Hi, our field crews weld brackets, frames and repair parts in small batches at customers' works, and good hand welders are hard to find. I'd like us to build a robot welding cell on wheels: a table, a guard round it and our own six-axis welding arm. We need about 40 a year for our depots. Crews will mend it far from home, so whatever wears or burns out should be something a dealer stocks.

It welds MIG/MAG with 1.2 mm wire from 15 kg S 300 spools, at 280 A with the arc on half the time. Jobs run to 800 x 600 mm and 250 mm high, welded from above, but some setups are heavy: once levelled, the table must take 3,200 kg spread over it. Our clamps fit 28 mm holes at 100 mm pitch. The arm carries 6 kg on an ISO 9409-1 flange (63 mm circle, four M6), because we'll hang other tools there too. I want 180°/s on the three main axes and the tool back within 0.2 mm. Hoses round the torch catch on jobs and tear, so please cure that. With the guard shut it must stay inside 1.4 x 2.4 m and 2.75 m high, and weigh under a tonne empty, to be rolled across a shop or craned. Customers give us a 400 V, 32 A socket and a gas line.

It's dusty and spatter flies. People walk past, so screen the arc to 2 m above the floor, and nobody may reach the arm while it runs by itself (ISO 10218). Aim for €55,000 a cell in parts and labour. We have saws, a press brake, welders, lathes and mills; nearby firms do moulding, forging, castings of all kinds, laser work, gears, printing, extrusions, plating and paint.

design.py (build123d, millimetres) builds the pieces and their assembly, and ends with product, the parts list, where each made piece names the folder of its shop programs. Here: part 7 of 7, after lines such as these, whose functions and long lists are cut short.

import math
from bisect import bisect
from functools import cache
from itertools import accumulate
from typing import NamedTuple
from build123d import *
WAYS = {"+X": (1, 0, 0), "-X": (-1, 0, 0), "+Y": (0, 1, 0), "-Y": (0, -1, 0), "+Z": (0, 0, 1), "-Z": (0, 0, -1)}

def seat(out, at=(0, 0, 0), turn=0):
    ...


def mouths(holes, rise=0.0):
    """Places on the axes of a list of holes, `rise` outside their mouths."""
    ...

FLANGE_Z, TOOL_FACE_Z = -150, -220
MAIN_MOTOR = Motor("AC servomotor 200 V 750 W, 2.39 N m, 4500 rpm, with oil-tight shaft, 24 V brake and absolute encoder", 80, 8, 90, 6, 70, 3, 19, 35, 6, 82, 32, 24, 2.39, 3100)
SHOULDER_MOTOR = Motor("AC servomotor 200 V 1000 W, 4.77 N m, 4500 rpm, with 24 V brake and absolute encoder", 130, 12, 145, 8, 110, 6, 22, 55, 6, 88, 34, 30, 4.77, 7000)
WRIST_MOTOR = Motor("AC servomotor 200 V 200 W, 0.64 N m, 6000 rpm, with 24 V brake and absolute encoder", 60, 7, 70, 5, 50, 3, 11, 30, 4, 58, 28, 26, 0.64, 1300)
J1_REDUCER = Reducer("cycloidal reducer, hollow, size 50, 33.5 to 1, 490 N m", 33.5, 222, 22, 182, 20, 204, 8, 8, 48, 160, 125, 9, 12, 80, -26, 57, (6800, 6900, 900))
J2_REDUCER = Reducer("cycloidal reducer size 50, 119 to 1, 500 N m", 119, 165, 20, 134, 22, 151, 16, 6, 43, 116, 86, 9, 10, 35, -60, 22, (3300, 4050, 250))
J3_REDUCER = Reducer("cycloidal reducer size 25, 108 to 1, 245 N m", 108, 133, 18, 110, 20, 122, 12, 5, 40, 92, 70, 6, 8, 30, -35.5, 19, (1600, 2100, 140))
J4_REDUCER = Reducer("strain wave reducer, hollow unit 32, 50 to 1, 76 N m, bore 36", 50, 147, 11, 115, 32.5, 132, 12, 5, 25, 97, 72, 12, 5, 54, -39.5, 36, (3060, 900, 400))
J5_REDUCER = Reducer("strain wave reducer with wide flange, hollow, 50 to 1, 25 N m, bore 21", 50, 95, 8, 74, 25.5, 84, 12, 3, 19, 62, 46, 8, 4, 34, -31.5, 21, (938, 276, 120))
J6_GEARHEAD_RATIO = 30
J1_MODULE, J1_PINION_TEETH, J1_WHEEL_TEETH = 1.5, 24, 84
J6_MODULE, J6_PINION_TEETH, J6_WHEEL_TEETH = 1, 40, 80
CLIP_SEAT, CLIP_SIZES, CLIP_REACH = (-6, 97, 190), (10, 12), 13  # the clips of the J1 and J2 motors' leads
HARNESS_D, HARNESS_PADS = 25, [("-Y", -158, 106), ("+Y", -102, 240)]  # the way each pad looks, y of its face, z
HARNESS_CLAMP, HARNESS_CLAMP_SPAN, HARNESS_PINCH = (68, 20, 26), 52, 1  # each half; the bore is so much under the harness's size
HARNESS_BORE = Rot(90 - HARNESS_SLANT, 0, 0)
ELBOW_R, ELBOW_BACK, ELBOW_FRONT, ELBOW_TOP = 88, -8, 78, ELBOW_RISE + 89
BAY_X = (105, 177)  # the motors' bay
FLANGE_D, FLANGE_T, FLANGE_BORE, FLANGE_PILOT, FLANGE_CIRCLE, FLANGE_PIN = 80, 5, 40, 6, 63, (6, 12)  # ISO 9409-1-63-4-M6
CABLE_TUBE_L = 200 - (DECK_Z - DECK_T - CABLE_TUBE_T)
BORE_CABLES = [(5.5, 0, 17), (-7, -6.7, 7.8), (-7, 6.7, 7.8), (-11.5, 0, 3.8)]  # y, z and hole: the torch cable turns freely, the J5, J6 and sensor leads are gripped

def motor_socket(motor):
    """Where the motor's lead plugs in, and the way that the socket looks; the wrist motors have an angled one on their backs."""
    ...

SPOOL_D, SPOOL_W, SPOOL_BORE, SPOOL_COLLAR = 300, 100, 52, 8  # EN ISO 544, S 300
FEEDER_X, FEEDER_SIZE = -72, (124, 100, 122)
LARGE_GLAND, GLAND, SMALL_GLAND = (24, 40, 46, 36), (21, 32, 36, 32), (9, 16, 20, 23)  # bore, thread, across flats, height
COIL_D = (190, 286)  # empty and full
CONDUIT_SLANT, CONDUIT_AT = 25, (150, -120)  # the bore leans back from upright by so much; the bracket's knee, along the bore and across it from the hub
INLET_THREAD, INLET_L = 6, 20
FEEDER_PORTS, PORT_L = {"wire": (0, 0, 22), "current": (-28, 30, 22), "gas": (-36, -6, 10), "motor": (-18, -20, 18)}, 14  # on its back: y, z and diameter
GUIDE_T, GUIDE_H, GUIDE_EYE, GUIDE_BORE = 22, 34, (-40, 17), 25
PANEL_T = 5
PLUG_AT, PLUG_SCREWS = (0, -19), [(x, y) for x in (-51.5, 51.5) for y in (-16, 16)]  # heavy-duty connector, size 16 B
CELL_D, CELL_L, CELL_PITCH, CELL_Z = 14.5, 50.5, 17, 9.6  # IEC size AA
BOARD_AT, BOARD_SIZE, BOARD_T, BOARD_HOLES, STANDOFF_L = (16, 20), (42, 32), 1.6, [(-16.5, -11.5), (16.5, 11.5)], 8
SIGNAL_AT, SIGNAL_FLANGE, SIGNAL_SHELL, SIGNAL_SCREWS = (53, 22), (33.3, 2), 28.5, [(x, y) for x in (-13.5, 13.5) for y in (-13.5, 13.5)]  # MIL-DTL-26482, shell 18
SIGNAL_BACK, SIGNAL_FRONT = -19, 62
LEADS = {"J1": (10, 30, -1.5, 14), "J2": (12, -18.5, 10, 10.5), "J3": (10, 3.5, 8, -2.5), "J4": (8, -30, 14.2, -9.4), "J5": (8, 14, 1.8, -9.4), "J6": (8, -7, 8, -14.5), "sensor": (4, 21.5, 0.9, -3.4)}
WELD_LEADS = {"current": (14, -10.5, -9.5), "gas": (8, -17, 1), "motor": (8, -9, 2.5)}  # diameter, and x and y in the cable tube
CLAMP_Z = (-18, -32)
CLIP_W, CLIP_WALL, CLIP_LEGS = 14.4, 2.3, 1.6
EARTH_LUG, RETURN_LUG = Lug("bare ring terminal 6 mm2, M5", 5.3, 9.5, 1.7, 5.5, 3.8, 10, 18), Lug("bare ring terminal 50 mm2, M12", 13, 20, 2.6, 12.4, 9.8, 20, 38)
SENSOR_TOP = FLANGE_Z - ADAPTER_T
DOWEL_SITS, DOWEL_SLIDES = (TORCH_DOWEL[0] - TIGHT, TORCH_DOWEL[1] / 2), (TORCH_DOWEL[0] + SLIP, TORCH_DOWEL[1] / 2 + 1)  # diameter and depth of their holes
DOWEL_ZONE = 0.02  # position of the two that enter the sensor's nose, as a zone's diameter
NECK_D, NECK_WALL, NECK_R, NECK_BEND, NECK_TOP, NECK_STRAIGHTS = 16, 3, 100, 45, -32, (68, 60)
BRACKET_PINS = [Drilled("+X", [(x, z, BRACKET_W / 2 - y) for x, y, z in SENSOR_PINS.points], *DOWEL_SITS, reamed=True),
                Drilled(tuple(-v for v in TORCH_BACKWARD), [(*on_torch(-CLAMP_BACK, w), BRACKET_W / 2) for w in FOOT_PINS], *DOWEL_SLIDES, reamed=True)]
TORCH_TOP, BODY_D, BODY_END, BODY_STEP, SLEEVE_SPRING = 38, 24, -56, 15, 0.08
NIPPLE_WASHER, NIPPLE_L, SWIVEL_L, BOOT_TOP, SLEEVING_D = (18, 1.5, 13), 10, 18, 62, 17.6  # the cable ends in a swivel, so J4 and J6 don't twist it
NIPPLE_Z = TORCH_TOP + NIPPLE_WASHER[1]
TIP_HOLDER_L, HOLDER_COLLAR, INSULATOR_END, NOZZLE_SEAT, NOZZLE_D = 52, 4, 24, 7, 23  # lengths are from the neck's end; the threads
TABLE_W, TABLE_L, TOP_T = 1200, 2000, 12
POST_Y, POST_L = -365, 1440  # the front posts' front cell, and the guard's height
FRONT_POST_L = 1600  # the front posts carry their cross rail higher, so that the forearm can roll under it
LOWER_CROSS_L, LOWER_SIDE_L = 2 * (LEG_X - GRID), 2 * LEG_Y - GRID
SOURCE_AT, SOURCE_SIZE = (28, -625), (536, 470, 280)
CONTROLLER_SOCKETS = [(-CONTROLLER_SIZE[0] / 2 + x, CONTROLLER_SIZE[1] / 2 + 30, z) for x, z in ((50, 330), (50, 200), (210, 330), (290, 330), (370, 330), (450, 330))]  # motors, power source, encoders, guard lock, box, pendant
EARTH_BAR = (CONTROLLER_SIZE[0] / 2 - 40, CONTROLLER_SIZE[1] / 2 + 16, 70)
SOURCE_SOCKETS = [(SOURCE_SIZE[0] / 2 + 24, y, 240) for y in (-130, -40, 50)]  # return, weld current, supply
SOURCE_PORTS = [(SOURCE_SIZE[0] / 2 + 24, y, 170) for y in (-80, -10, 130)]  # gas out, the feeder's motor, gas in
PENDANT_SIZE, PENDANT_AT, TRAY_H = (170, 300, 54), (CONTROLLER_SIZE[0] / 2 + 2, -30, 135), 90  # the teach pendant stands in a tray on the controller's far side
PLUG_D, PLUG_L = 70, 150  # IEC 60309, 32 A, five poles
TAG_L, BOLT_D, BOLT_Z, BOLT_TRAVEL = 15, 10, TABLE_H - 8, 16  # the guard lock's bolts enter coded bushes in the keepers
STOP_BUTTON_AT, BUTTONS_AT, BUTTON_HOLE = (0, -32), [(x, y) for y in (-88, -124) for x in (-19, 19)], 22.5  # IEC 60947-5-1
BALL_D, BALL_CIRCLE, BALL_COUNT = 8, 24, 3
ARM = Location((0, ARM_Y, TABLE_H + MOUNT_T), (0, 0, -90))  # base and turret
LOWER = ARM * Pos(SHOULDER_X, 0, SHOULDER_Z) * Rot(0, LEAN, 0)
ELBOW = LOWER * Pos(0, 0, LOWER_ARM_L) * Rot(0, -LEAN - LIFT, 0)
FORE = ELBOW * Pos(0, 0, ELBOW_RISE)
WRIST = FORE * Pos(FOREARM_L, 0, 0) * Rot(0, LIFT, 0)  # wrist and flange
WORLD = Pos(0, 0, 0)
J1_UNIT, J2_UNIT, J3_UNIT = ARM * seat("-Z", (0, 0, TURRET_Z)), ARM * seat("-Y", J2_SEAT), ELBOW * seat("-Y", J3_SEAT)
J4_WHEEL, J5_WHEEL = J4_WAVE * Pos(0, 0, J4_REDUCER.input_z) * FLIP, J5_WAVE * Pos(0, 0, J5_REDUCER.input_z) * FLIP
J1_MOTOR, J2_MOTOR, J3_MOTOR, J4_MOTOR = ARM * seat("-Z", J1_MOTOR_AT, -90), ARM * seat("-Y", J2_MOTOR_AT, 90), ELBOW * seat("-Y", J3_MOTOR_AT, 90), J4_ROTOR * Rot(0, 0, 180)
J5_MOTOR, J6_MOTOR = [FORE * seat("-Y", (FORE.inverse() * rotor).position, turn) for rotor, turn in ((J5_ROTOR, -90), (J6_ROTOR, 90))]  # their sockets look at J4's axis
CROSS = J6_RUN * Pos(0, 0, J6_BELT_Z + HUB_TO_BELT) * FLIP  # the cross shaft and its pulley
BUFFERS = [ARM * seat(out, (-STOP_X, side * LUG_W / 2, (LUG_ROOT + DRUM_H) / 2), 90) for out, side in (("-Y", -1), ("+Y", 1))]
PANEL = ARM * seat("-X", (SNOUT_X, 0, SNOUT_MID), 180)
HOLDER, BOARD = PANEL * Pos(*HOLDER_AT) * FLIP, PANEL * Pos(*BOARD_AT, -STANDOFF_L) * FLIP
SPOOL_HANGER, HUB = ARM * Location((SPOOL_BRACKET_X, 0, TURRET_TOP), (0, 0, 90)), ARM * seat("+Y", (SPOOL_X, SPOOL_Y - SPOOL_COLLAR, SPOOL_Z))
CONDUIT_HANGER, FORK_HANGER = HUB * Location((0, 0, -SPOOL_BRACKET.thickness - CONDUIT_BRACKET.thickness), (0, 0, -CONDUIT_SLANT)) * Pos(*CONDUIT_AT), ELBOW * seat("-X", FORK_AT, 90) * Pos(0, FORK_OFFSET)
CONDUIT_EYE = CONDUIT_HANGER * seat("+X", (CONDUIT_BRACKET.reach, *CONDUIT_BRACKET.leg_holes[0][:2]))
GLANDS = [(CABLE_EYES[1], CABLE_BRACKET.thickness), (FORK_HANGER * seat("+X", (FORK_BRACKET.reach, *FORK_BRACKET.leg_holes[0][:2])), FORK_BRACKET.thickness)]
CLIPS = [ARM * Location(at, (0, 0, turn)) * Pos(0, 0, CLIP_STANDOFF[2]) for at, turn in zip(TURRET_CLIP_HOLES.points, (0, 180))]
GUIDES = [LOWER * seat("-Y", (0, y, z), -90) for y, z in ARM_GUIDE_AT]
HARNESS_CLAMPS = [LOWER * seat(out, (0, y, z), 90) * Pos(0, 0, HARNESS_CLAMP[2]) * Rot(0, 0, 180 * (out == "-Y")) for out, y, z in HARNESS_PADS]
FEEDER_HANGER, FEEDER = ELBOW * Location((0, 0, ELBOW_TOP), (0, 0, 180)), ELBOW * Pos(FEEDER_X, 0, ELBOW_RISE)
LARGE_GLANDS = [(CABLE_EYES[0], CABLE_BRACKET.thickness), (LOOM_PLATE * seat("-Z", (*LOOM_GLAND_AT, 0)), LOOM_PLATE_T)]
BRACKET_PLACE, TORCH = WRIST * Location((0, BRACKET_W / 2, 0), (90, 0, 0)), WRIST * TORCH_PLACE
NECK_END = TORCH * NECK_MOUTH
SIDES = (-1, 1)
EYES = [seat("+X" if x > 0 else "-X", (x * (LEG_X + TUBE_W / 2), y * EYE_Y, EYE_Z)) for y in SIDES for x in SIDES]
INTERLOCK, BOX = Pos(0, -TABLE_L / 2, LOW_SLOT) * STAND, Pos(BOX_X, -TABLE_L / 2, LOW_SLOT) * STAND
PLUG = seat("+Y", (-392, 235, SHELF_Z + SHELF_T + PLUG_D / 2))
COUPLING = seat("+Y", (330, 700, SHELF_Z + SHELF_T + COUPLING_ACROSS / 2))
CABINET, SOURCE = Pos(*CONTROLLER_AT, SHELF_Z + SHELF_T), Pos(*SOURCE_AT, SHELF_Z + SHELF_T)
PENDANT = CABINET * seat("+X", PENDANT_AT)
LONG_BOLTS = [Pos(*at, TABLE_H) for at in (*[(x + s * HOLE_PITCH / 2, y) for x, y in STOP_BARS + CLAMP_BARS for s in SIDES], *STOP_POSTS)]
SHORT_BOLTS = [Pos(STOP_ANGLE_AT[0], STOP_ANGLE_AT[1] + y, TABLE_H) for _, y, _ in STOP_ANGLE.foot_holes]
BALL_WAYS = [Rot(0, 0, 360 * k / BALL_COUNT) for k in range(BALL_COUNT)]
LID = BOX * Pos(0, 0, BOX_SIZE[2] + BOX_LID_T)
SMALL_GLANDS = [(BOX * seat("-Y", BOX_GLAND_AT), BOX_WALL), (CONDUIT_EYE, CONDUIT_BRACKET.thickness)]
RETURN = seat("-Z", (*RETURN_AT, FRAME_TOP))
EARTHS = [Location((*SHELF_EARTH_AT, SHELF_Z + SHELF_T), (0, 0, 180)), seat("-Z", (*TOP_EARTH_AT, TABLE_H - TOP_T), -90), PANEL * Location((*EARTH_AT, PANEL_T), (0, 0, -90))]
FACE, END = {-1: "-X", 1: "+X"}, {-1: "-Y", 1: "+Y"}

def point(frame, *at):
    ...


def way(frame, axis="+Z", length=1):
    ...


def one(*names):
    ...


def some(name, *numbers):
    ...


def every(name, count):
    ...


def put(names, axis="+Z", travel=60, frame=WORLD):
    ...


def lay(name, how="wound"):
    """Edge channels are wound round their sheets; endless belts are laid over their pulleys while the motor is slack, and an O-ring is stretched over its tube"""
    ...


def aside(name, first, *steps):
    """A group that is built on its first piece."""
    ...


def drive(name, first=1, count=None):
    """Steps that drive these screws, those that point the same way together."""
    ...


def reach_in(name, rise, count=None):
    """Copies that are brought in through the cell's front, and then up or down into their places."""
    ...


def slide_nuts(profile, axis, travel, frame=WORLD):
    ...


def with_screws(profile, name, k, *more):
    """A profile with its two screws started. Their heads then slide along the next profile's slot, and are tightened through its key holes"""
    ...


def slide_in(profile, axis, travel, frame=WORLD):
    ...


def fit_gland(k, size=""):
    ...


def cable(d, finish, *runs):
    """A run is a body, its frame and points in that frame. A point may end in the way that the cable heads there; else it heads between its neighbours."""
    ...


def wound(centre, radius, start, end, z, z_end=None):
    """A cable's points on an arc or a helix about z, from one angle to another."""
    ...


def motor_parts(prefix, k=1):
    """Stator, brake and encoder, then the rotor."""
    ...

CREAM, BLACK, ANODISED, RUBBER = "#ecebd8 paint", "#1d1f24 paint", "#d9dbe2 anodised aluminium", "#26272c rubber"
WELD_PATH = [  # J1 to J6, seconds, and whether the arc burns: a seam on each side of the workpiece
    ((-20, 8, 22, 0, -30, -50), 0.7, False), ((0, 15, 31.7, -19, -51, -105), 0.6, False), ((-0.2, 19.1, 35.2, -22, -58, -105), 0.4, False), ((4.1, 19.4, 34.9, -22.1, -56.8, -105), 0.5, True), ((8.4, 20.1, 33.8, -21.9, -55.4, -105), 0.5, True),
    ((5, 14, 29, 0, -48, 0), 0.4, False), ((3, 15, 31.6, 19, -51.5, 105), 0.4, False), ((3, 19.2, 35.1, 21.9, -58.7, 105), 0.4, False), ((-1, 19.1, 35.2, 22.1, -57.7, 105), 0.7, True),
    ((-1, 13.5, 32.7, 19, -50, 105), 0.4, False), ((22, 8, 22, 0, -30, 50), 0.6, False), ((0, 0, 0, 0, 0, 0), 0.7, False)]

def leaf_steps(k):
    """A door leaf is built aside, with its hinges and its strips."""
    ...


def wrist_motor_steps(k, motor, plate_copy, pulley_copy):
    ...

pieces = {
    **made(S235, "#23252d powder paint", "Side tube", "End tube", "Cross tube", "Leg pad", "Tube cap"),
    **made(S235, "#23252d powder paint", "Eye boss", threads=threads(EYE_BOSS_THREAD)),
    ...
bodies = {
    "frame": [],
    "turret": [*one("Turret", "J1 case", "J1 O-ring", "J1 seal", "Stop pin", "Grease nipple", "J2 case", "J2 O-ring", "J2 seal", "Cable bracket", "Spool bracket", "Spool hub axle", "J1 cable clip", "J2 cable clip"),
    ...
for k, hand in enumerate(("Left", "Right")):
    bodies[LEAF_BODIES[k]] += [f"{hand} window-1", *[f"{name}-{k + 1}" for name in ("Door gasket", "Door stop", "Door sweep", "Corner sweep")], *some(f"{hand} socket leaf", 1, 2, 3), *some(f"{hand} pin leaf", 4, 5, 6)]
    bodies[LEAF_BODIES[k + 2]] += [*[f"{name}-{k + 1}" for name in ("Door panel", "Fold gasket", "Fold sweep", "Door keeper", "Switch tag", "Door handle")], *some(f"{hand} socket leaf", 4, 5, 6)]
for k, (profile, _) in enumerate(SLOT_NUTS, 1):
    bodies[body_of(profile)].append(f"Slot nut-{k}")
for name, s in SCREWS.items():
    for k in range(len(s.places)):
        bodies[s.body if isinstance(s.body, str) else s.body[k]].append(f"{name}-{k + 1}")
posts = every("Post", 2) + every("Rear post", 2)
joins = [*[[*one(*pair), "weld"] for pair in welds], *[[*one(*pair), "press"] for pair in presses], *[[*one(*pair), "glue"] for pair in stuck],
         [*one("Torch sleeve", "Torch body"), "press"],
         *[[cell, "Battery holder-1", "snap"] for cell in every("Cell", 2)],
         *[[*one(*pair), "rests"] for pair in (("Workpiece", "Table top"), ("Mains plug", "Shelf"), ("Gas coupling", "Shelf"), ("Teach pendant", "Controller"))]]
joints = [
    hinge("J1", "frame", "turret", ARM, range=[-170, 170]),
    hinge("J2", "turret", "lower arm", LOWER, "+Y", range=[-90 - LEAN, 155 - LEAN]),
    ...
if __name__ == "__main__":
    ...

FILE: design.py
    couples = [
        {"follows": "J1 input", "drive": "J1", "ratio": -J1_REDUCER.ratio, "between": one("J1 centre gear", "J1 carrier"), "unit": True},
        {"follows": "J1 rotor", "drive": "J1 input", "ratio": -J1_WHEEL_TEETH / J1_PINION_TEETH, "between": one("J1 pinion", "J1 wheel")},
        {"follows": "J2 rotor", "drive": "J2", "ratio": J2_REDUCER.ratio, "between": one("J2 input gear", "J2 carrier"), "unit": True},
        {"follows": "J3 rotor", "drive": "J3", "ratio": -J3_REDUCER.ratio, "between": one("J3 input gear", "J3 carrier"), "unit": True},
        {"follows": "J4 input", "drive": "J4", "ratio": -J4_REDUCER.ratio, "between": one("J4 wave generator", "J4 output"), "unit": True},
        {"follows": "J4 rotor", "drive": "J4 input", "between": one("J4 motor pulley", "J4 driven pulley"), "belt": "J4 belt-1"},
        {"follows": "J5 input", "drive": "J5", "ratio": -J5_REDUCER.ratio, "between": one("J5 wave generator", "J5 output"), "unit": True},
        {"follows": "J5 rotor", "drive": "J5 input", "between": one("Wrist motor pulley", "J5 driven pulley"), "belt": "J5 belt-1"},
        {"follows": "J6 pinion", "drive": "J6", "ratio": -J6_WHEEL_TEETH / J6_PINION_TEETH, "between": one("J6 pinion", "J6 wheel")},
        {"follows": "J6 input", "drive": "J6 pinion", "ratio": -J6_GEARHEAD_RATIO, "between": one("J6 gearhead input", "J6 gearhead output"), "unit": True},
        # J5 carries the cross shaft round its belt, and the controller takes that out of J6
        {"follows": "cross shaft", "drive": "J6 input", "ratio": -1, "between": one("Mitre gear", "Mitre gear-2")},
        {"follows": "J6 rotor", "drive": "cross shaft", "between": one("Wrist motor pulley-2", "J6 driven pulley"), "belt": "J6 belt-1"},
    ]
    drives = [{"joint": joint, "by": [motor_parts(*motor)[0], motor_parts(*motor)[3]], "rated": rated, "peak": peak, "speed": speed, "brake": True, **({"with": "J5"} if joint == "J6" else {})} for joint, motor, rated, peak, speed in (
        ("J1", ("Main motor", 1), 220, 660, 210), ("J2", ("Shoulder motor", 1), 450, 1250, 210), ("J3", ("Main motor", 2), 205, 612, 210),
        ("J4", ("Wrist motor", 1), 31, 94, 420), ("J5", ("Wrist motor", 2), 25, 56, 420), ("J6", ("Wrist motor", 3), 8, 18, 600))]

    stand_steps = [
        *[with_screws(f"Lower side rail-{k}", "Lower rail screw", k, slide_nuts(f"Lower side rail-{k}", "+Y", LOWER_SIDE_L)) for k in (1, 2)],
        {"put": one("Lower cross rail")}, slide_in("Lower side rail-1", "-X", 70), slide_in("Lower side rail-2", "+X", 70), put("Lower cross rail-2", "+X", LOWER_CROSS_L),
        *[step for k in range(1, 5) for step in (
            aside(f"foot {k}", f"Levelling foot-{k}", put(f"Foot nut-{k}", "+Z", 45)),
            aside(f"leg {k}", f"Leg-{k}", put(f"Foot plate-{k}", "-Z"), put(f"Leg plate-{k}"), *drive("Leg plate screw", 8 * k - 7, 8), put(f"@foot {k}", "-Z", 35), put([f"Castor {part}-{k}" for part in ("stem", "fork", "wheel")], "-Z", 30)),
            put(f"@leg {k}", FACE[SIDES[(k - 1) % 2]]))],
        put(some("Leg screw", 1, 3), "-X", 120), put(some("Leg screw", 2, 4), "+X", 120), put("Shelf", "+Z", 600), *drive("Shelf screw"), put(["Controller", "Power source"], "+Z", 500), *drive("Cabinet screw"),
        put("Earth lug", "+Z", 15), *drive("Earth screw", 1, 1), put("Mains plug", "-X", 250), put(["Teach pendant", "Gas coupling"], "+Z", 120),
        aside("subframe", "Side tube", put(every("Cross tube", 2), "+X"), put("Side tube-2", "+X"), put("End tube", "-Y"), put("End tube-2", "+Y"),
              *[put(some(name, k, k + 2), FACE[s], 100) for name in ("Leg pad", "Tube cap", "Eye boss") for k, s in enumerate(SIDES, 1)]),
        put("@subframe"), *drive("Leg bolt"), *[put([f"Eye bolt-{k}", f"Eye ring-{k}"], "+Z", 30, eye) for k, eye in enumerate(EYES, 1)],
        *[aside(f"{kind} edge {k}", f"{kind} edge rail-{k}", slide_nuts(f"{kind} edge rail-{k}", axis, TABLE_L)) for kind, axis in (("End", "+X"), ("Side", "+Y")) for k in (1, 2)],
        aside("top", "Table top", put(every("Side skirt", 2), "-Z"), put([*every("End skirt", 2), *every("Top rib", 3), *every("Top foot", 9)], "-Z", 80), put("@End edge 1", "-Y"), put("@End edge 2", "+Y"), put("@Side edge 1", "-X"),
              put("@Side edge 2", "+X"), *drive("Skirt screw"), put("Earth lug-2", "-Z", 15), *drive("Earth screw", 2, 1), put("Return lug", "-Z", 15), put("Washer", "-Z", 15), *drive("Return screw")),
        put("@top"), *drive("Top bolt"), put(["Table grommet", "Arm grommet"], "+Z", 25),
    ]
    j1_reducer, j2_reducer, j3_reducer = one("J1 case", "J1 carrier", "J1 centre gear"), one("J2 case", "J2 carrier"), one("J3 case", "J3 carrier")
    arm_steps = [
        put("Mounting plate"), *drive("Mounting screw"), put(every("Dowel", 2), "+Z", 20),
        aside("J1 reducer", j1_reducer, put("J1 wheel", "+Z", 20), *drive("J1 wheel screw"), put("J1 O-ring", "+Z", 50), put("J1 face O-ring", "-Z", 10)),
        aside("cable tube", "Cable tube", put("Tube liner", "+Z", CABLE_TUBE_L + 10), lay("Tube O-ring", "opened")),
        aside("connector plate", "Connector plate", put(["Base connector", "Signal connector"], "+Z", 40, PANEL), *drive("Connector screw"), *drive("Signal screw"), put("Earth lug-3", "+Z", 15, PANEL), *drive("Earth screw", 3, 1),
              put(["Battery holder", *every("Standoff", 2)], "-Z", 20, PANEL), *drive("Holder screw"), put("Battery board", "-Z", 20, PANEL), *drive("Board screw"), put(every("Cell", 2), "-Z", 20, PANEL)),
        aside("base", "Base", *[put(f"Limit buffer-{k}", "+Z", 15, place) for k, place in enumerate(BUFFERS, 1)]),
        aside("pedestal", "Turret", put("J1 seal", "-Z"), put("@J1 reducer", "-Z"), *drive("J1 case screw"), put("Stop pin", "-Z", 70), *drive("Stop pin screw"), put("@base", "-Z", 80), *drive("J1 carrier screw"),
              put("@cable tube", "-Z", 220), *drive("Cable tube screw"), put("@connector plate", "+Z", 40, PANEL), *drive("Connector plate screw"), put("Grease nipple", "+Z", 20), *drive("Vent plug", 1, 2),
              put(every("Clip standoff", 2), "+Z", 20), put(["J1 cable clip", "J2 cable clip"], "+Z", 20), *drive("Clip screw")),
        put("@pedestal", "+Z", 30), *drive("Base bolt"),
        aside("J1 motor", motor_parts("Main motor"), put("J1 pinion", "-Z", 40), put("J1 end washer", "-Z", 10), *drive("J1 shaft screw")), put("@J1 motor"), *drive("J1 motor screw"),
        aside("J2 reducer", j2_reducer, put("J2 O-ring", "-Z", 30, J2_UNIT), put("Hub O-ring", "+Z", 15, J2_UNIT)),
        put("@J2 reducer", "+Z", 50, J2_UNIT), *drive("J2 case screw"), put("J2 seal", "-Z", 50, J2_UNIT),
        aside("J2 motor", motor_parts("Shoulder motor"), put("J2 input gear", "+Z", 60, J2_UNIT), *drive("J2 shaft screw")), put("@J2 motor", "-Z", 100, J2_UNIT), *drive("J2 motor screw"),
        put("Cable bracket", "+Z", 130), *drive("Cable bracket screw"), *fit_gland(1, "large "), *fit_gland(1),
        put("Lower arm", "-Y", 40, LOWER), put(some("J2 hub washer", 7, 8, 9), "-Y", 30, LOWER), *drive("J2 hub screw", 7, 3),  # a hub's screws are only snug until it is pinned
        put(some("Hub dowel", 1, 2), "-Y", 60, LOWER), put(every("J2 hub washer", 6), "-Y", 30, LOWER), *drive("J2 hub screw", 1, 6),
        put(every("Cable guide", 2), "-Y", 30, LOWER), *drive("Guide screw"), put([*some("Grease nipple", 2, 3), "Window plug"], "-Y", 30, LOWER),
        *[put(f"Harness clamp-{k + 1}", "+Z", 30, HARNESS_CLAMPS[k % 2]) for k in range(4)], *drive("Harness clamp screw"),
        aside("J3 reducer", j3_reducer, put("J3 O-ring", "-Z", 30, J3_UNIT), put("Hub O-ring-2", "+Z", 15, J3_UNIT)),
        aside("J3 motor", motor_parts("Main motor", 2), put("J3 input gear", "+Z", 40, J3_UNIT), *drive("J3 shaft screw")),
        aside("J4 reducer", ["J4 housing", "J4 output", "J4 wave generator"], put("J4 driven pulley", "+Z", 20, J4_WHEEL), *drive("J4 pulley screw")),
        wrist_motor_steps(1, J4_MOTOR, "J4 motor plate", "J4 motor pulley"),
        aside("elbow", "Elbow", put("@J3 reducer", "+Z", 40, J3_UNIT), *drive("J3 case screw"), put("J3 seal", "-Z", 40, J3_UNIT), put("@J3 motor", "-Z", 70, J3_UNIT), *drive("J3 motor screw"), put("@J4 reducer", "+X", 80, ELBOW),
              *drive("J4 case screw"), put("@J4 motor", "-X", 40, ELBOW), lay("J4 belt"), *drive("J4 plate screw"), put("Elbow cover", "-X", 140, ELBOW), *drive("Elbow cover screw"), put("Elbow grommet", "-X", 15, ELBOW),
              *drive("Vent plug", 3, 1), put("Fork bracket", "-X", 40, ELBOW), *drive("Fork bracket screw"), *fit_gland(2), put("Hatch cover", "+X", 15, ELBOW), *drive("Hatch screw")),
        put("@elbow", "+Y", 30, ELBOW), put(every("J3 hub washer", J3_REDUCER.out_count), "-Y", 30, LOWER), *drive("J3 hub screw"), put(some("Hub dowel", 3, 4), "-Y", 60, LOWER), put(["J2 hub cap", "J3 hub cap"], "-Y", 25, LOWER),
        aside("forearm", "Forearm", put("Cable liner", "-X", 30, FORE)), put("@forearm", "+X", 100, FORE), *drive("Forearm screw"), put("Lead grommet", "+X", 110, FORE),
        put(["J5 housing", "J5 output", "J5 wave generator"], "+Y", 60, FORE), *drive("J5 case screw"), put("J5 driven pulley", "-Y", 20, FORE), *drive("J5 pulley screw"),
        aside("wrist arm", "Wrist arm", put("Cross seal", "-Y", 15, FORE)), put("@wrist arm", "+Y", 20, FORE), *drive("Wrist screw"),
        aside("cross shaft", "Cross shaft", put(["Cross bearing inner ring", "Cross bearing outer ring"], "+Y", 15, FORE), put("Mitre gear", "+Y", 15, FORE), put("Mitre washer", "+Y", 10, FORE), *drive("Mitre screw", 1, 1)),
        put("@cross shaft", "+Y", 160, FORE), put(["Cross bearing inner ring-2", "Cross bearing outer ring-2"], "-Y", 30, FORE), put("Shim", "-Y", 30, FORE), put("Key", "+X", 10, CROSS), put("J6 driven pulley", "-Y", 30, FORE), *drive("Set screw", 4, 1),
        aside("J6 pinion", "J6 pinion", put("J6 pinion ring", "-Z", 10), *drive("J6 ring screw")),  # the ring's screws are tightened last, through the head's plug hole
        aside("gearhead", [f"J6 gearhead {part}" for part in ("case", "input", "output")], put("Mitre gear-2", "+Z", 15), put("Mitre washer-2", "+Z", 10), *drive("Mitre screw", 2, 1),
              put("@J6 pinion", "-Z", 20), put("J6 end washer", "-Z", 10), *drive("J6 shaft screw")), put("@gearhead", "-Z", 100),
        put("Wrist cap", "+Y", 15, FORE), *drive("Wrist cap screw"), put("Grease nipple-4", "+Y", 15, FORE), *drive("Vent plug", 4, 1),
        aside("head", "Wrist head", put(["Head seal", "Grease nipple-5"], "+Z", 15)), put("@head", "-Z", 40), reach_in("Head screw", -100),
        aside("bearing cap", "Bearing cap", put("J6 seal", "-Z", 15), put("Bearing shim", "+Z", 20), put(["Flange bearing inner ring", "Flange bearing outer ring"], "+Z", 20)),
        aside("flange", "Tool flange", put("@bearing cap", "+Z", 55), put("Key-2", "+X", 10, WRIST), put("J6 wheel", "+Z", 30), put("Snap ring", "+Z", 15), put("Flange liner", "+Z", 60)),
        put("@flange", "-Z", 50), reach_in("Bearing cap screw", -100), *drive("Head plug"),
        wrist_motor_steps(2, J5_MOTOR, "Wrist motor plate", "Wrist motor pulley"), put("@J5 motor", "-Y", 130, FORE),
        wrist_motor_steps(3, J6_MOTOR, "Wrist motor plate-2", "Wrist motor pulley-2"), put("@J6 motor", "-Y", 130, FORE), lay("J5 belt"), lay("J6 belt"), *drive("Wrist plate screw"),
        put("Belt cover", "-Y", 60, FORE), *drive("Belt cover screw"), put("Root cap", "+X", 15, FORE), *drive("Root cap screw"),
        aside("feeder", "Feeder bracket", put("Wire feeder", "-X", 30, ELBOW), *drive("Feeder screw"), put("Loom plate", "-X", 40, ELBOW), *drive("Loom plate screw"), *fit_gland(2, "large ")),
        {"put": ["@feeder"], "path": [way(ELBOW, "+Z", 2), way(ELBOW, "-X", 150)]}, *drive("Feeder bracket screw"),
        aside("spool bracket", "Spool bracket", put(["Spool hub axle", "Spool hub drum"], "+Y", 20, ARM), put("Conduit bracket", tuple(CONDUIT_AT), 60, CONDUIT_HANGER), *drive("Spool hub screw"), put("Small gland-2", "+Z", 15, CONDUIT_EYE), put("Wire inlet", "-Z", 12, CONDUIT_EYE)),
        put("@spool bracket", "+Z", 110), *drive("Spool bracket screw"), put(["Wire spool", "Welding wire"], "+Y", 130, ARM), put("Spool hub nut", "+Y", 20, ARM),
        aside("adapter", "Sensor adapter", put("Flange pin", "+Z", 15), put("Flange pin-2", "-Z", 15)), put("@adapter", "-Z", 15), reach_in("Adapter screw", -100),
        put(["Shock sensor", "Sensor nose"], "-Z", 15), reach_in("Sensor screw", -100),
        aside("bracket", "Torch bracket", put(some("Torch dowel", 1, 2), "+X", 15, WRIST)), put("@bracket", "-X", 30, WRIST), *drive("Torch bracket screw"),
        aside("holder", "Torch holder", put(some("Torch dowel", 3, 4), "-X", 15, TORCH), put("Torch pin", "+X", 20, TORCH)), put("@holder", "+X", 30, TORCH), *drive("Torch holder screw"),
        aside("neck", "Torch neck", lay("Neck sleeving", "threaded")),
        aside("torch", "Torch body", put("Torch sleeve", "+Z", 100, TORCH), put("Nipple washer", "+Z", 10, TORCH), put(["Cable nipple", "Cable swivel"], "+Z", 15, TORCH), put("Torch boot", "+Z", 50, TORCH),
              put("Neck O-ring", "-Z", 35, TORCH), put("@neck", "-Z", 30, TORCH), put(every("Neck screw", 2), "+X", 15, TORCH),
              put("Tip holder", "+Z", 20, NECK_END), put("Nozzle insulator", "+Z", 60, NECK_END), put("Contact tip", "+Z", 15, NECK_END), put("Gas nozzle", "+Z", 80, NECK_END)),
        put("@torch", "+X", 40, TORCH), put("Torch clamp", "+X", 30, TORCH), *drive("Torch clamp screw"),
    ]
    guard_steps = [
        *[with_screws(post, "Post screw", k) for k, post in enumerate(posts, 1)], *[slide_in(post, "+Y", TABLE_L - 500 if k < 2 else 100) for k, post in enumerate(posts)], *[slide_nuts(post, "+Z", FRONT_POST_L) for post in posts[:2]],
        put(some("Edge cap", 1, 2), "-Y", 12), put(some("Edge cap", 3, 4), "+Y", 12),
        *[step for panel, gasket in (("Side panel-1", "Side gasket-1"), ("Side panel-2", "Side gasket-2"), ("Rear panel-1", "Rear gasket-1")) for step in (aside(panel[:-2] + " " + panel[-1], panel, lay(gasket)), put(f"@{panel[:-2]} {panel[-1]}", "+Z", FRONT_POST_L + 20))],
        *[step for kind, travel in (("Side", FRONT_POST_L - POST_L + 45), ("Cross", 45)) for k in (1, 2) for step in (with_screws(f"{kind} top rail-{k}", f"{kind} rail screw", k), slide_in(f"{kind} top rail-{k}", "+Z", travel))],
        put(every("Post cap", 4), "+Z", 12),
        put(some("Left pin leaf", 1, 2, 3), "-X", 20), put(some("Right pin leaf", 1, 2, 3), "+X", 20), *drive("Hinge screw", 1, 3), *drive("Hinge screw", 13, 3),
        *[step for k in range(4) for step in leaf_steps(k)],
        put([*every("Door rest", 3), "Black door rest"], "+Z", 20), *drive("Rest screw"), put(every("Door magnet", 2), "-Y", 20), put("Bumper", "-X", 20), put("Bumper-2", "+X", 20), put(["Interlock", *every("Lock bolt", 2)], "-Y"), *drive("Interlock screw"),
        aside("box", "Button box", put(every("Insert", 4), "-Y", 12), *fit_gland(1, "small ")), put("@box", "-Y"), put(every("Box washer", 2), "-Y", 80), *drive("Box screw"),
        aside("lid", "Button lid", put(["Stop button", "Stop button head"], "-Y"), *[put([f"Button-{k}", cap], "-Y") for k, cap in enumerate(("Green cap-1", "Green cap-2", "Blue cap", "Red cap"), 1)], put(every("Button nut", 5), "+Y")),
        put("@lid", "-Y"), *drive("Lid screw"),
    ]
    bolt_count = len(LONG_BOLTS + SHORT_BOLTS)
    fixture_steps = [  # all from above, on the finished cell; a clamping bolt goes in with its balls drawn back and its spindle slack
        put([*every("Stop post", 2), *every("Stop bar", 3), "Stop angle"]), put(every("Clamp bar", 2)), put([*every("Clamping bolt", len(LONG_BOLTS)), *every("Short clamping bolt", len(SHORT_BOLTS))], "+Z", 130),
        *[{"put": some("Clamping ball", *range(k * bolt_count + 1, (k + 1) * bolt_count + 1)), "path": [way(turn, "-X", BALL_CIRCLE / 2), [0, 0, 130]]} for k, turn in enumerate(BALL_WAYS)],
        put(every("Clamping spindle", bolt_count), "+Z", 130), put("Workpiece", "+Z", 110), *drive("Work screw"),
    ]

    # Rails: 400 V, three phases and earth, 32 A from the plug through the controller's main switch and breaker, and on to the power source. The controller's six amplifiers
    # give 200 V (J1 and J3 13 A, J2 20 A, J4 to J6 5 A at the peak), its brake supply 24 V 3 A, its control supply 24 V 2 A and 5 V for the encoders. The cells keep the
    # encoders' count at 3.6 V. The power source gives up to 350 A at 32 V, gas through its valve, and 42 V 3 A for the feeder's motor.
    # Motor cable and base connector: J2's three phases on 40 A contacts, the other fifteen on 16 A contacts, twelve brake cores on 10 A contacts.
    # Encoder cable and signal connector: 24 encoder cores, six screens, and two cores from the shock sensor to a stop input. In the arm each motor has one hybrid lead.
    # Box, lock and pendant cables: both stop buttons, the guard lock's switches, the mode key and the enabling switch, two channels each, to the safety circuit, which drops the
    # amplifiers' contactors, the brakes and the arc; start, hold and reset to inputs. An output draws the lock's bolts back only when all six axes stand on their brakes.
    # With a door open the arm moves only in teach mode, at 250 mm/s, while the enabling switch is held.
    # Welding loom: weld cable (50 mm2, 320 A for 60 % of the time), gas hose and the feeder's lead. Torch cable: current, gas and the wire's liner.
    # Return lead: table to power source. Earth leads: shelf, table and arm to the controller's earth bar. Routes inside the arm and under the table
    outlets, inlets = [[("frame", CABINET, (*at, heading)) for at in CONTROLLER_SOCKETS] for heading in ("+Y", "-Y")]
    terminals = [("frame", SOURCE, (*at, "-X")) for at in SOURCE_SOCKETS]
    sockets = [(body, place, (*motor_socket(motor)[0], "-Y" if motor is WRIST_MOTOR else "-X")) for body, place, motor in (
        ("turret", J1_MOTOR, MAIN_MOTOR), ("turret", J2_MOTOR, SHOULDER_MOTOR), ("elbow", J3_MOTOR, MAIN_MOTOR), ("elbow", J4_MOTOR, WRIST_MOTOR), ("forearm", J5_MOTOR, WRIST_MOTOR), ("forearm", J6_MOTOR, WRIST_MOTOR))]
    coil = [(-360 + 4 * k, 560 - 215 * math.cos(k * math.pi / 3), 400 + 215 * math.sin(k * math.pi / 3)) for k in range(2, 20)]
    through_gland = lambda body, place, gland, heading: (body, place, *[(0, 0, z, heading) for z in (-10, gland[3])[::WAYS[heading][2]]])
    harness_out, harness_in = through_gland("turret", GLANDS[0][0], GLAND, "+Z"), through_gland("elbow", GLANDS[1][0], GLAND, "-Z")
    arch = ARM * Location((19, -49, 243), (0, 0, 15))  # the top of the leads' bow from the cable tube to the harness's gland
    in_clamps = [("lower arm", clamp * HARNESS_BORE, *[(0, 0, along * z, (0, 0, along)) for z in (-HARNESS_CLAMP[1] / 2, HARNESS_CLAMP[1] / 2)]) for clamp, along in zip(HARNESS_CLAMPS, (-1, 1))]
    fork, loom_end, box_entry = [(body, place, (0, 0, -10, "-Z")) for body, place in (("elbow", GLANDS[1][0]), ("elbow", LARGE_GLANDS[1][0]), ("frame", SMALL_GLANDS[0][0]))]
    clips = [("turret", clip, *[(-CLIP_REACH, along * y, d / 2 + CLIP_WALL, (0, along, 0)) for y in (-CLIP_W / 2, CLIP_W / 2)]) for clip, d, along in zip(CLIPS, CLIP_SIZES, (1, -1))]

    in_bore = [[(x, y, z, "+X") for x in (ELBOW_BACK, BAY_X[0] + 2)] for y, z, _ in BORE_CABLES]
    barrel = lambda place, lug: ("frame", place, (lug.end, 0, lug.barrel / 2, "+X"))
    earth_bar = [("frame", CABINET * Pos(x, 0), (*EARTH_BAR, "-Y")) for x in (11, 0, -11)]
    feeder_port = lambda name: ("elbow", FEEDER, (-FEEDER_SIZE[0] - PORT_L, *FEEDER_PORTS[name][:2], "+X"))

    def through_j1(name):
        """A lead lies free on the mounting plate in a slack loop, and then rises through the tube: J1's 170 degrees twist a metre of it."""
        d, place, x, y = LEADS[name]
        return (("frame", PANEL, (PLUG_AT[0] + place, PLUG_AT[1], PANEL_T + CLAMP_Z[1], "-Z")), ("frame", ARM, *wound((0, 0), 128 - x, 210, 405, 42 + y / 2, 20 + y), *wound((53, 53), 53 - x, 45, 180, 20 + y)[1:]),
                ("frame", ARM * seat("-X"), *wound((53, -73), 53 - y, 90, 180, -x)[1:]), ("turret", ARM, (x, y, 200, "+Z")))

    def through_j4(k):
        """A lead is coiled freely behind the elbow, and then curls into the bore: J4's 155 degrees twist 0.9 m of it."""
        y, z, _ = BORE_CABLES[k]
        curl, back = (-34, 31), ELBOW_BACK - 4 - 26
        turn = math.degrees(math.atan2(curl[1], curl[0]))
        return (fork, ("elbow", ELBOW, (-88, -57, 128, (1, 1, 0))), ("elbow", FORE * seat("+X"), *wound((0, 0), math.hypot(*curl) + curl[1] - z, -75, 360 + turn, back - 16, back), *wound(curl, curl[1] - z, turn, 270, back)[1:]),
                ("forearm", FORE, (back + 7.6, y - 8, z, (1, 1, 0)), (ELBOW_BACK - 4, y, z, "+X"), in_bore[k][1]))

    cables = [
        cable(22, "#8f9296 rubber", outlets[0], ("frame", WORLD, (-370, 440, 575), *coil, (-200, 620, 610), (-40, 750, 620), (5, 790, 720), (0, 775, 850), (0, 700, 912)), ("frame", PANEL, (*PLUG_AT, PANEL_T + 100, "-Z"))),  # motor cable
        cable(14, "#8f9296 rubber", outlets[2], ("frame", WORLD, (-205, 420, 490), (-110, 690, 540), (-52, 785, 700), (-48, 778, 860), (-52, 690, 946)), ("frame", PANEL, (*SIGNAL_AT, PANEL_T + SIGNAL_FRONT, "-Z"))),  # encoder cable
        cable(7, RUBBER, ("frame", PANEL, (*SIGNAL_AT, PANEL_T + SIGNAL_BACK, "-Z"), (41, 15, -38), (15, 2, -41), (-5, PLUG_AT[1] + 9, -22, (-4, -5, 7)))),  # its cores join the leads at the clamp
        cable(LEADS["J1"][0], RUBBER, *through_j1("J1"), ("turret", ARM, (-4, 25, 227, (-0.2, 1, 1)), (-11, 52, 238, (-0.3, 1, 0))), clips[0], ("turret", ARM, (-46, 149, 260), (-80, 114, 322)), sockets[0]),
        cable(LEADS["J2"][0], RUBBER, *through_j1("J2"), ("turret", ARM, (10, 22, 228, (0, 1, 1)), (10, 50, 240, "+Y")), clips[1], ("turret", ARM, (10, 156, 264), (0, 174, 334), (16, 172, 402)), sockets[1]),
        *[cable(d, RUBBER, *through_j1(name), ("turret", arch, (x - 8, 0, y + 8, "-Y")), ("turret", GLANDS[0][0], (8 - x, -8 - y, -10, "+Z"))) for name, (d, _, x, y) in list(LEADS.items())[2:]],  # the other five go on as the harness
        # The harness, in its sleeve, is gripped by both glands and both clamps. Its loops, 450 mm at J2 and 870 mm at J3, keep a radius of 3.5 diameters through the joints' travel
        cable(GLAND[0], RUBBER, harness_out),
        cable(HARNESS_D, RUBBER, (*harness_out[:2], harness_out[-1]), ("turret", ARM, (76, -235, 244, (16, -9, 7)), (160, -236, 311, (10, 6, 16)), (180, -204, 415, (-2, 4, 20))),
              in_clamps[0], ("lower arm", LOWER, (0, -130, 173, (0, 16, 5))), in_clamps[1],
              ("lower arm", LOWER, (-69, -57, 341, (-19, 4, 5)), (-181, -14, 319, (-17, 8, -7)), (-296, 14, 309, (-18, -1, 8)), (-355, -28, 399, (2, -10, 17)),
               (-277, -80, 469, (19, -4, 5)), (-159, -86, 502, (17, 1, 11))), harness_in[:3]),
        cable(GLAND[0], RUBBER, harness_in),
        cable(LEADS["J3"][0], RUBBER, fork, ("elbow", ELBOW, (-94, -48, 132, (1, 3, 0)), (-86, 10, 92), (-110, 60, 40), (-80, 86, 3)), sockets[2]),
        cable(LEADS["J4"][0], RUBBER, fork, ("elbow", ELBOW, (-100, -52, 128, (1, 4, 0)), (-97, 20, 96), (-129, 80, 89)), sockets[3]),
        *[cable(LEADS[name][0], RUBBER, *through_j4(k), sockets[3 + k]) for k, name in ((1, "J5"), (2, "J6"))],
        cable(LEADS["sensor"][0], RUBBER, *through_j4(3), ("forearm", FORE, (195, -7, 0, "+X"), (290, -9, 14), (420, -12, 72), (550, -12, 74)), ("wrist", WRIST, (-18, -12, -10), *wound((0, 0), 14, 270, 540, -60, -110)),
              ("flange", WRIST, *wound((0, 0), 14, 540, 810, -110, SENSOR_TOP - 4)[1:])),  # it winds loosely round the torch cable, as slack for J6
        *[cable(1.1, finish, ("frame", HOLDER, (27, y, 12, "+Z")), ("frame", BOARD, (-15, y / 4, BOARD_T + 6, "-Z"))) for finish, y in (("red plastic", CELL_PITCH / 2), ("black plastic", 0), ("red plastic", -CELL_PITCH / 2))],  # cells
        cable(3, RUBBER, ("frame", BOARD, (14, 0, BOARD_T + 6, "+Z")), ("frame", PANEL, (41, 24, -27), (SIGNAL_AT[0] - 1, SIGNAL_AT[1] + 7, PANEL_T + SIGNAL_BACK, "+Z"))),
        # Weld cable, gas hose and feeder lead rise free from the shelf through J1, and twist over a metre
        *[cable(d, finish, ("frame", SOURCE, (*port, "+X")), ("frame", WORLD, (395 + y, SOURCE_AT[1] + port[1] + 90, 345 - x), (385 + y, 20, 270 - x), (190, 330 - x, 235 + y)), ("frame", ARM, (x, y, -470, "+Z"), (x, y, 0, "+Z")),
                ("turret", ARM, (x, y, 200, "+Z")), ("turret", LARGE_GLANDS[0][0], (-11.5 - x, -4.5 - y, -10, "+Z")))
          for (d, x, y), finish, port in zip(WELD_LEADS.values(), (RUBBER, "#2a4a8c rubber", RUBBER), (SOURCE_SOCKETS[1], *SOURCE_PORTS[:2]))],
        # The welding loom is gripped by both large glands and slides in its guides. Its loops are 545 mm at J2 and 610 mm at J3
        cable(LARGE_GLAND[0], RUBBER, through_gland("turret", LARGE_GLANDS[0][0], LARGE_GLAND, "+Z"), ("turret", ARM, (34, -260, 300, (13, -11, 11)), (117, -280, 401, (9, 4, 18)), (145, -237, 526, (1, 7, 19))),
              *[("lower arm", guide, (GUIDE_EYE[0], GUIDE_T * s / 2, GUIDE_EYE[1], "+Y")) for guide in GUIDES for s in SIDES], ("lower arm", LOWER, (-69, -245, 473, (-11, -8, 14)), (-173, -268, 517, (-20, 3, 0))),
              ("elbow", ELBOW, (-281, -202, -13, (-10, 17, -1)), (-292, -87, 4, (5, 17, 9))), through_gland("elbow", LARGE_GLANDS[1][0], LARGE_GLAND, "-Z")),
        *[cable(d, finish, loom_end, feeder_port(name)) for (name, (d, _, _)), finish in zip(WELD_LEADS.items(), (RUBBER, "#2a4a8c rubber", RUBBER))],
        cable(8, "#2a4a8c rubber", ("frame", COUPLING, (0, 0, 0, "-Z")), ("frame", WORLD, (345, 400, 174), (415, 0, 175), (418, -330, 215), (385, -480, 320)), ("frame", SOURCE, (*SOURCE_PORTS[2], "-X"))),  # gas from the shop's line
        cable(1.2, "copper", ("turret", HUB * Rot(0, 0, -CONDUIT_SLANT - 82), (COIL_D[1] / 2 + 0.6, 0, SPOOL_COLLAR + SPOOL_W / 2, "+Y")),
              ("turret", CONDUIT_EYE, (0, 0, -INLET_L, "+Z"), (0, 0, -10, "+Z"))),  # wire off the spool
        # The wire conduit's loop, 1850 mm, keeps the wire's bends wider than the spool's barrel, also with the arm far forward and the forearm down
        cable(9, RUBBER, ("turret", CONDUIT_EYE, (0, 0, -10, "+Z"), (0, 0, SMALL_GLAND[3], "+Z")),
              ("turret", ARM, (-328, 362, 935, (-10, 6, 16)), (-513, 354, 1217, (-10, -9, 14)), (-617, 143, 1330, (-3, -20, 1))),
              ("elbow", ELBOW, (-730, -88, 352, (13, -10, -11)), (-466, -76, 217, (18, 7, -4))), feeder_port("wire")),
        cable(16, RUBBER, ("elbow", FEEDER, (PORT_L, 0, 0, "+X")), ("forearm", FORE, *in_bore[0], (195, 4, 0, "+X"), (290, 4, 14), (420, 4, 72), (550, 4, 74)), ("wrist", WRIST, (-10, 4, -5), (0, 1, -90, "-Z")),
              ("flange", WRIST, (1, 0, -170), (10, 0, TOOL_FACE_Z)), ("flange", TORCH, (0, 0, BOOT_TOP, "-Z"), (0, 0, NIPPLE_Z + SWIVEL_L, "-Z"))),  # torch cable: its bow is the slack for a straight wrist
        cable(4, "steel", ("flange", TORCH, (0, 0, NIPPLE_Z + SWIVEL_L, "-Z"), (0, 0, NECK_TOP - NECK_STRAIGHTS[0], "-Z")), ("flange", NECK_END, (0, 0, -NECK_STRAIGHTS[1], "+Z"), (0, 0, TIP_HOLDER_L - 7, "+Z"))),  # liner
        cable(1.2, "copper", ("flange", NECK_END, (0, 0, TIP_HOLDER_L - 7, "+Z"), (0, 0, TIP_HOLDER_L + 33, "+Z"))),  # wire to the arc
        cable(14, RUBBER, barrel(RETURN, RETURN_LUG), ("frame", WORLD, (420, -750, 750, (1, 0, -1)), (434, -751, 716, "-Z"), (438, -753, 640), (455, -755, 560), (440, -755, 475), (385, -755, 415)), terminals[0]),  # return lead
        cable(5, "#8ab82e plastic", barrel(EARTHS[0], EARTH_LUG), ("frame", WORLD, (160, 258, 195)), earth_bar[0]),
        cable(5, "#8ab82e plastic", barrel(EARTHS[1], EARTH_LUG), ("frame", WORLD, (150, 320, 780), (120, 290, 330)), earth_bar[1]),
        cable(5, "#8ab82e plastic", barrel(EARTHS[2], EARTH_LUG), ("frame", WORLD, (60, 590, 859), (12, 688, 875), (-15, 738, 850, "-Z"), (0, 700, 600), (80, 380, 215)), earth_bar[2]),
        cable(9, RUBBER, ("frame", SMALL_GLANDS[0][0], (0, 0, -10, "+Z"), (0, 0, SMALL_GLAND[3], "+Z")), ("frame", WORLD, (385, -960, 545), (385, -880, 427), (385, -760, 260), (360, -400, 180), (230, 240, 300), (60, 268, 440), (-20, 275, 485)),
              inlets[4]),  # box
        cable(4, "yellow plastic", box_entry, ("frame", LID, (0, STOP_BUTTON_AT[1] - 11, -36, "+Y"))),
        *[cable(1.6, finish, box_entry, ("frame", LID, (x - math.copysign(11, x), y, z, (x, 10, 0)))) for x, y in BUTTONS_AT for finish, z in (("blue plastic", -40), ("brown plastic", -36))],
        cable(6, RUBBER, ("frame", INTERLOCK, (100, -19, 22, "-Y")), ("frame", WORLD, (130, -990, 738), (220, -935, 760, "+X"), (510, -935, 760, "+X"), (560, -885, 760, "+Y"), (560, 250, 760, "+Y"), (555, 340, 650), (400, 340, 600), (-60, 285, 540)),
              inlets[3]),  # guard lock
        cable(8, RUBBER, ("frame", PENDANT, (0, PENDANT_SIZE[1] + 24, PENDANT_SIZE[2] / 2, "+Y")), ("frame", WORLD, (200, -70, 672)), ("frame", seat("-X"), *wound((30, -440), 120, -70, 1010, -245, -280)),
              ("frame", WORLD, (230, 200, 520), (70, 262, 505)), inlets[5]),  # pendant, with its spare length in a hank
        cable(16, RUBBER, outlets[1], ("frame", WORLD, (-425, 393, 324), (-430, 688, 215), (-425, 850, 190), (-426, 950, 250), (-412, 908, 342), (-375, 658, 422), (-250, 760, 300), (0, 600, 215), (380, 330, 200), (440, -430, 390)), terminals[2]),  # supply and link of the power source
        cable(17, RUBBER, ("frame", WORLD, (-438, 175, 500, "+Y"), (-450, 330, 390), (-455, 596, 262), (-455, 703, 156, "-Z"), (-455, 633, 76), (-455, 528, 121), (-424, 461, 196)), ("frame", PLUG, (0, 0, PLUG_L, "-Z"))),  # mains
    ]

    product = {
        "name": "Mobile arc welding cell with a six-axis arm",
        "yearly": 40,
        "pieces": pieces,
        "bodies": bodies,
        "joins": joins,
        "tolerances": {"Torch bracket": {"features": [{"at": point(place), "d": DOWEL_SITS[0], "position": DOWEL_ZONE} for place in mouths(BRACKET_PINS[0], -DOWEL_SITS[1] / 2)]}},
        "joints": joints,
        "stops": [{"joint": f"lock bolt {k}", "at": at, "between": [f"Lock bolt-{k}", "Interlock-1"]} for k in (1, 2) for at in (0, BOLT_TRAVEL)],
        "bends": [[f"Stile seal-{n}", other] for n, other in enumerate(("Post-1", "Door stile-5", "Post-2", "Door stile-7"), 1)],
        "couples": couples,
        "drives": drives,
        "tools": [{"on": "Tool flange-1", "at": point(WRIST, 0, 0, FLANGE_Z), "payload_kg": 6}],
        "cables": cables,
        "order": stand_steps + arm_steps + guard_steps + fixture_steps,
        "show": [{"move": dict(zip(("J1", "J2", "J3", "J4", "J5", "J6"), angles)), "seconds": seconds, **({"steady": True} if welding else {})} for angles, seconds, welding in WELD_PATH],
        "carries": [{"on": ["Table top-1"], "newtons": 31400}],
        "spec": {"grams": 900000, "volts": 400,
                 "mates": [["Tool flange-1", f"PCD {FLANGE_CIRCLE}"]],
                 "flows": [{"of": "shielding gas", "bar": 0.2, "in": point(TORCH, 0, 0, TORCH_TOP - 3), "out": point(NECK_END, 5.7, 0, TIP_HOLDER_L + 18), "bore": 2.5}]},
    }
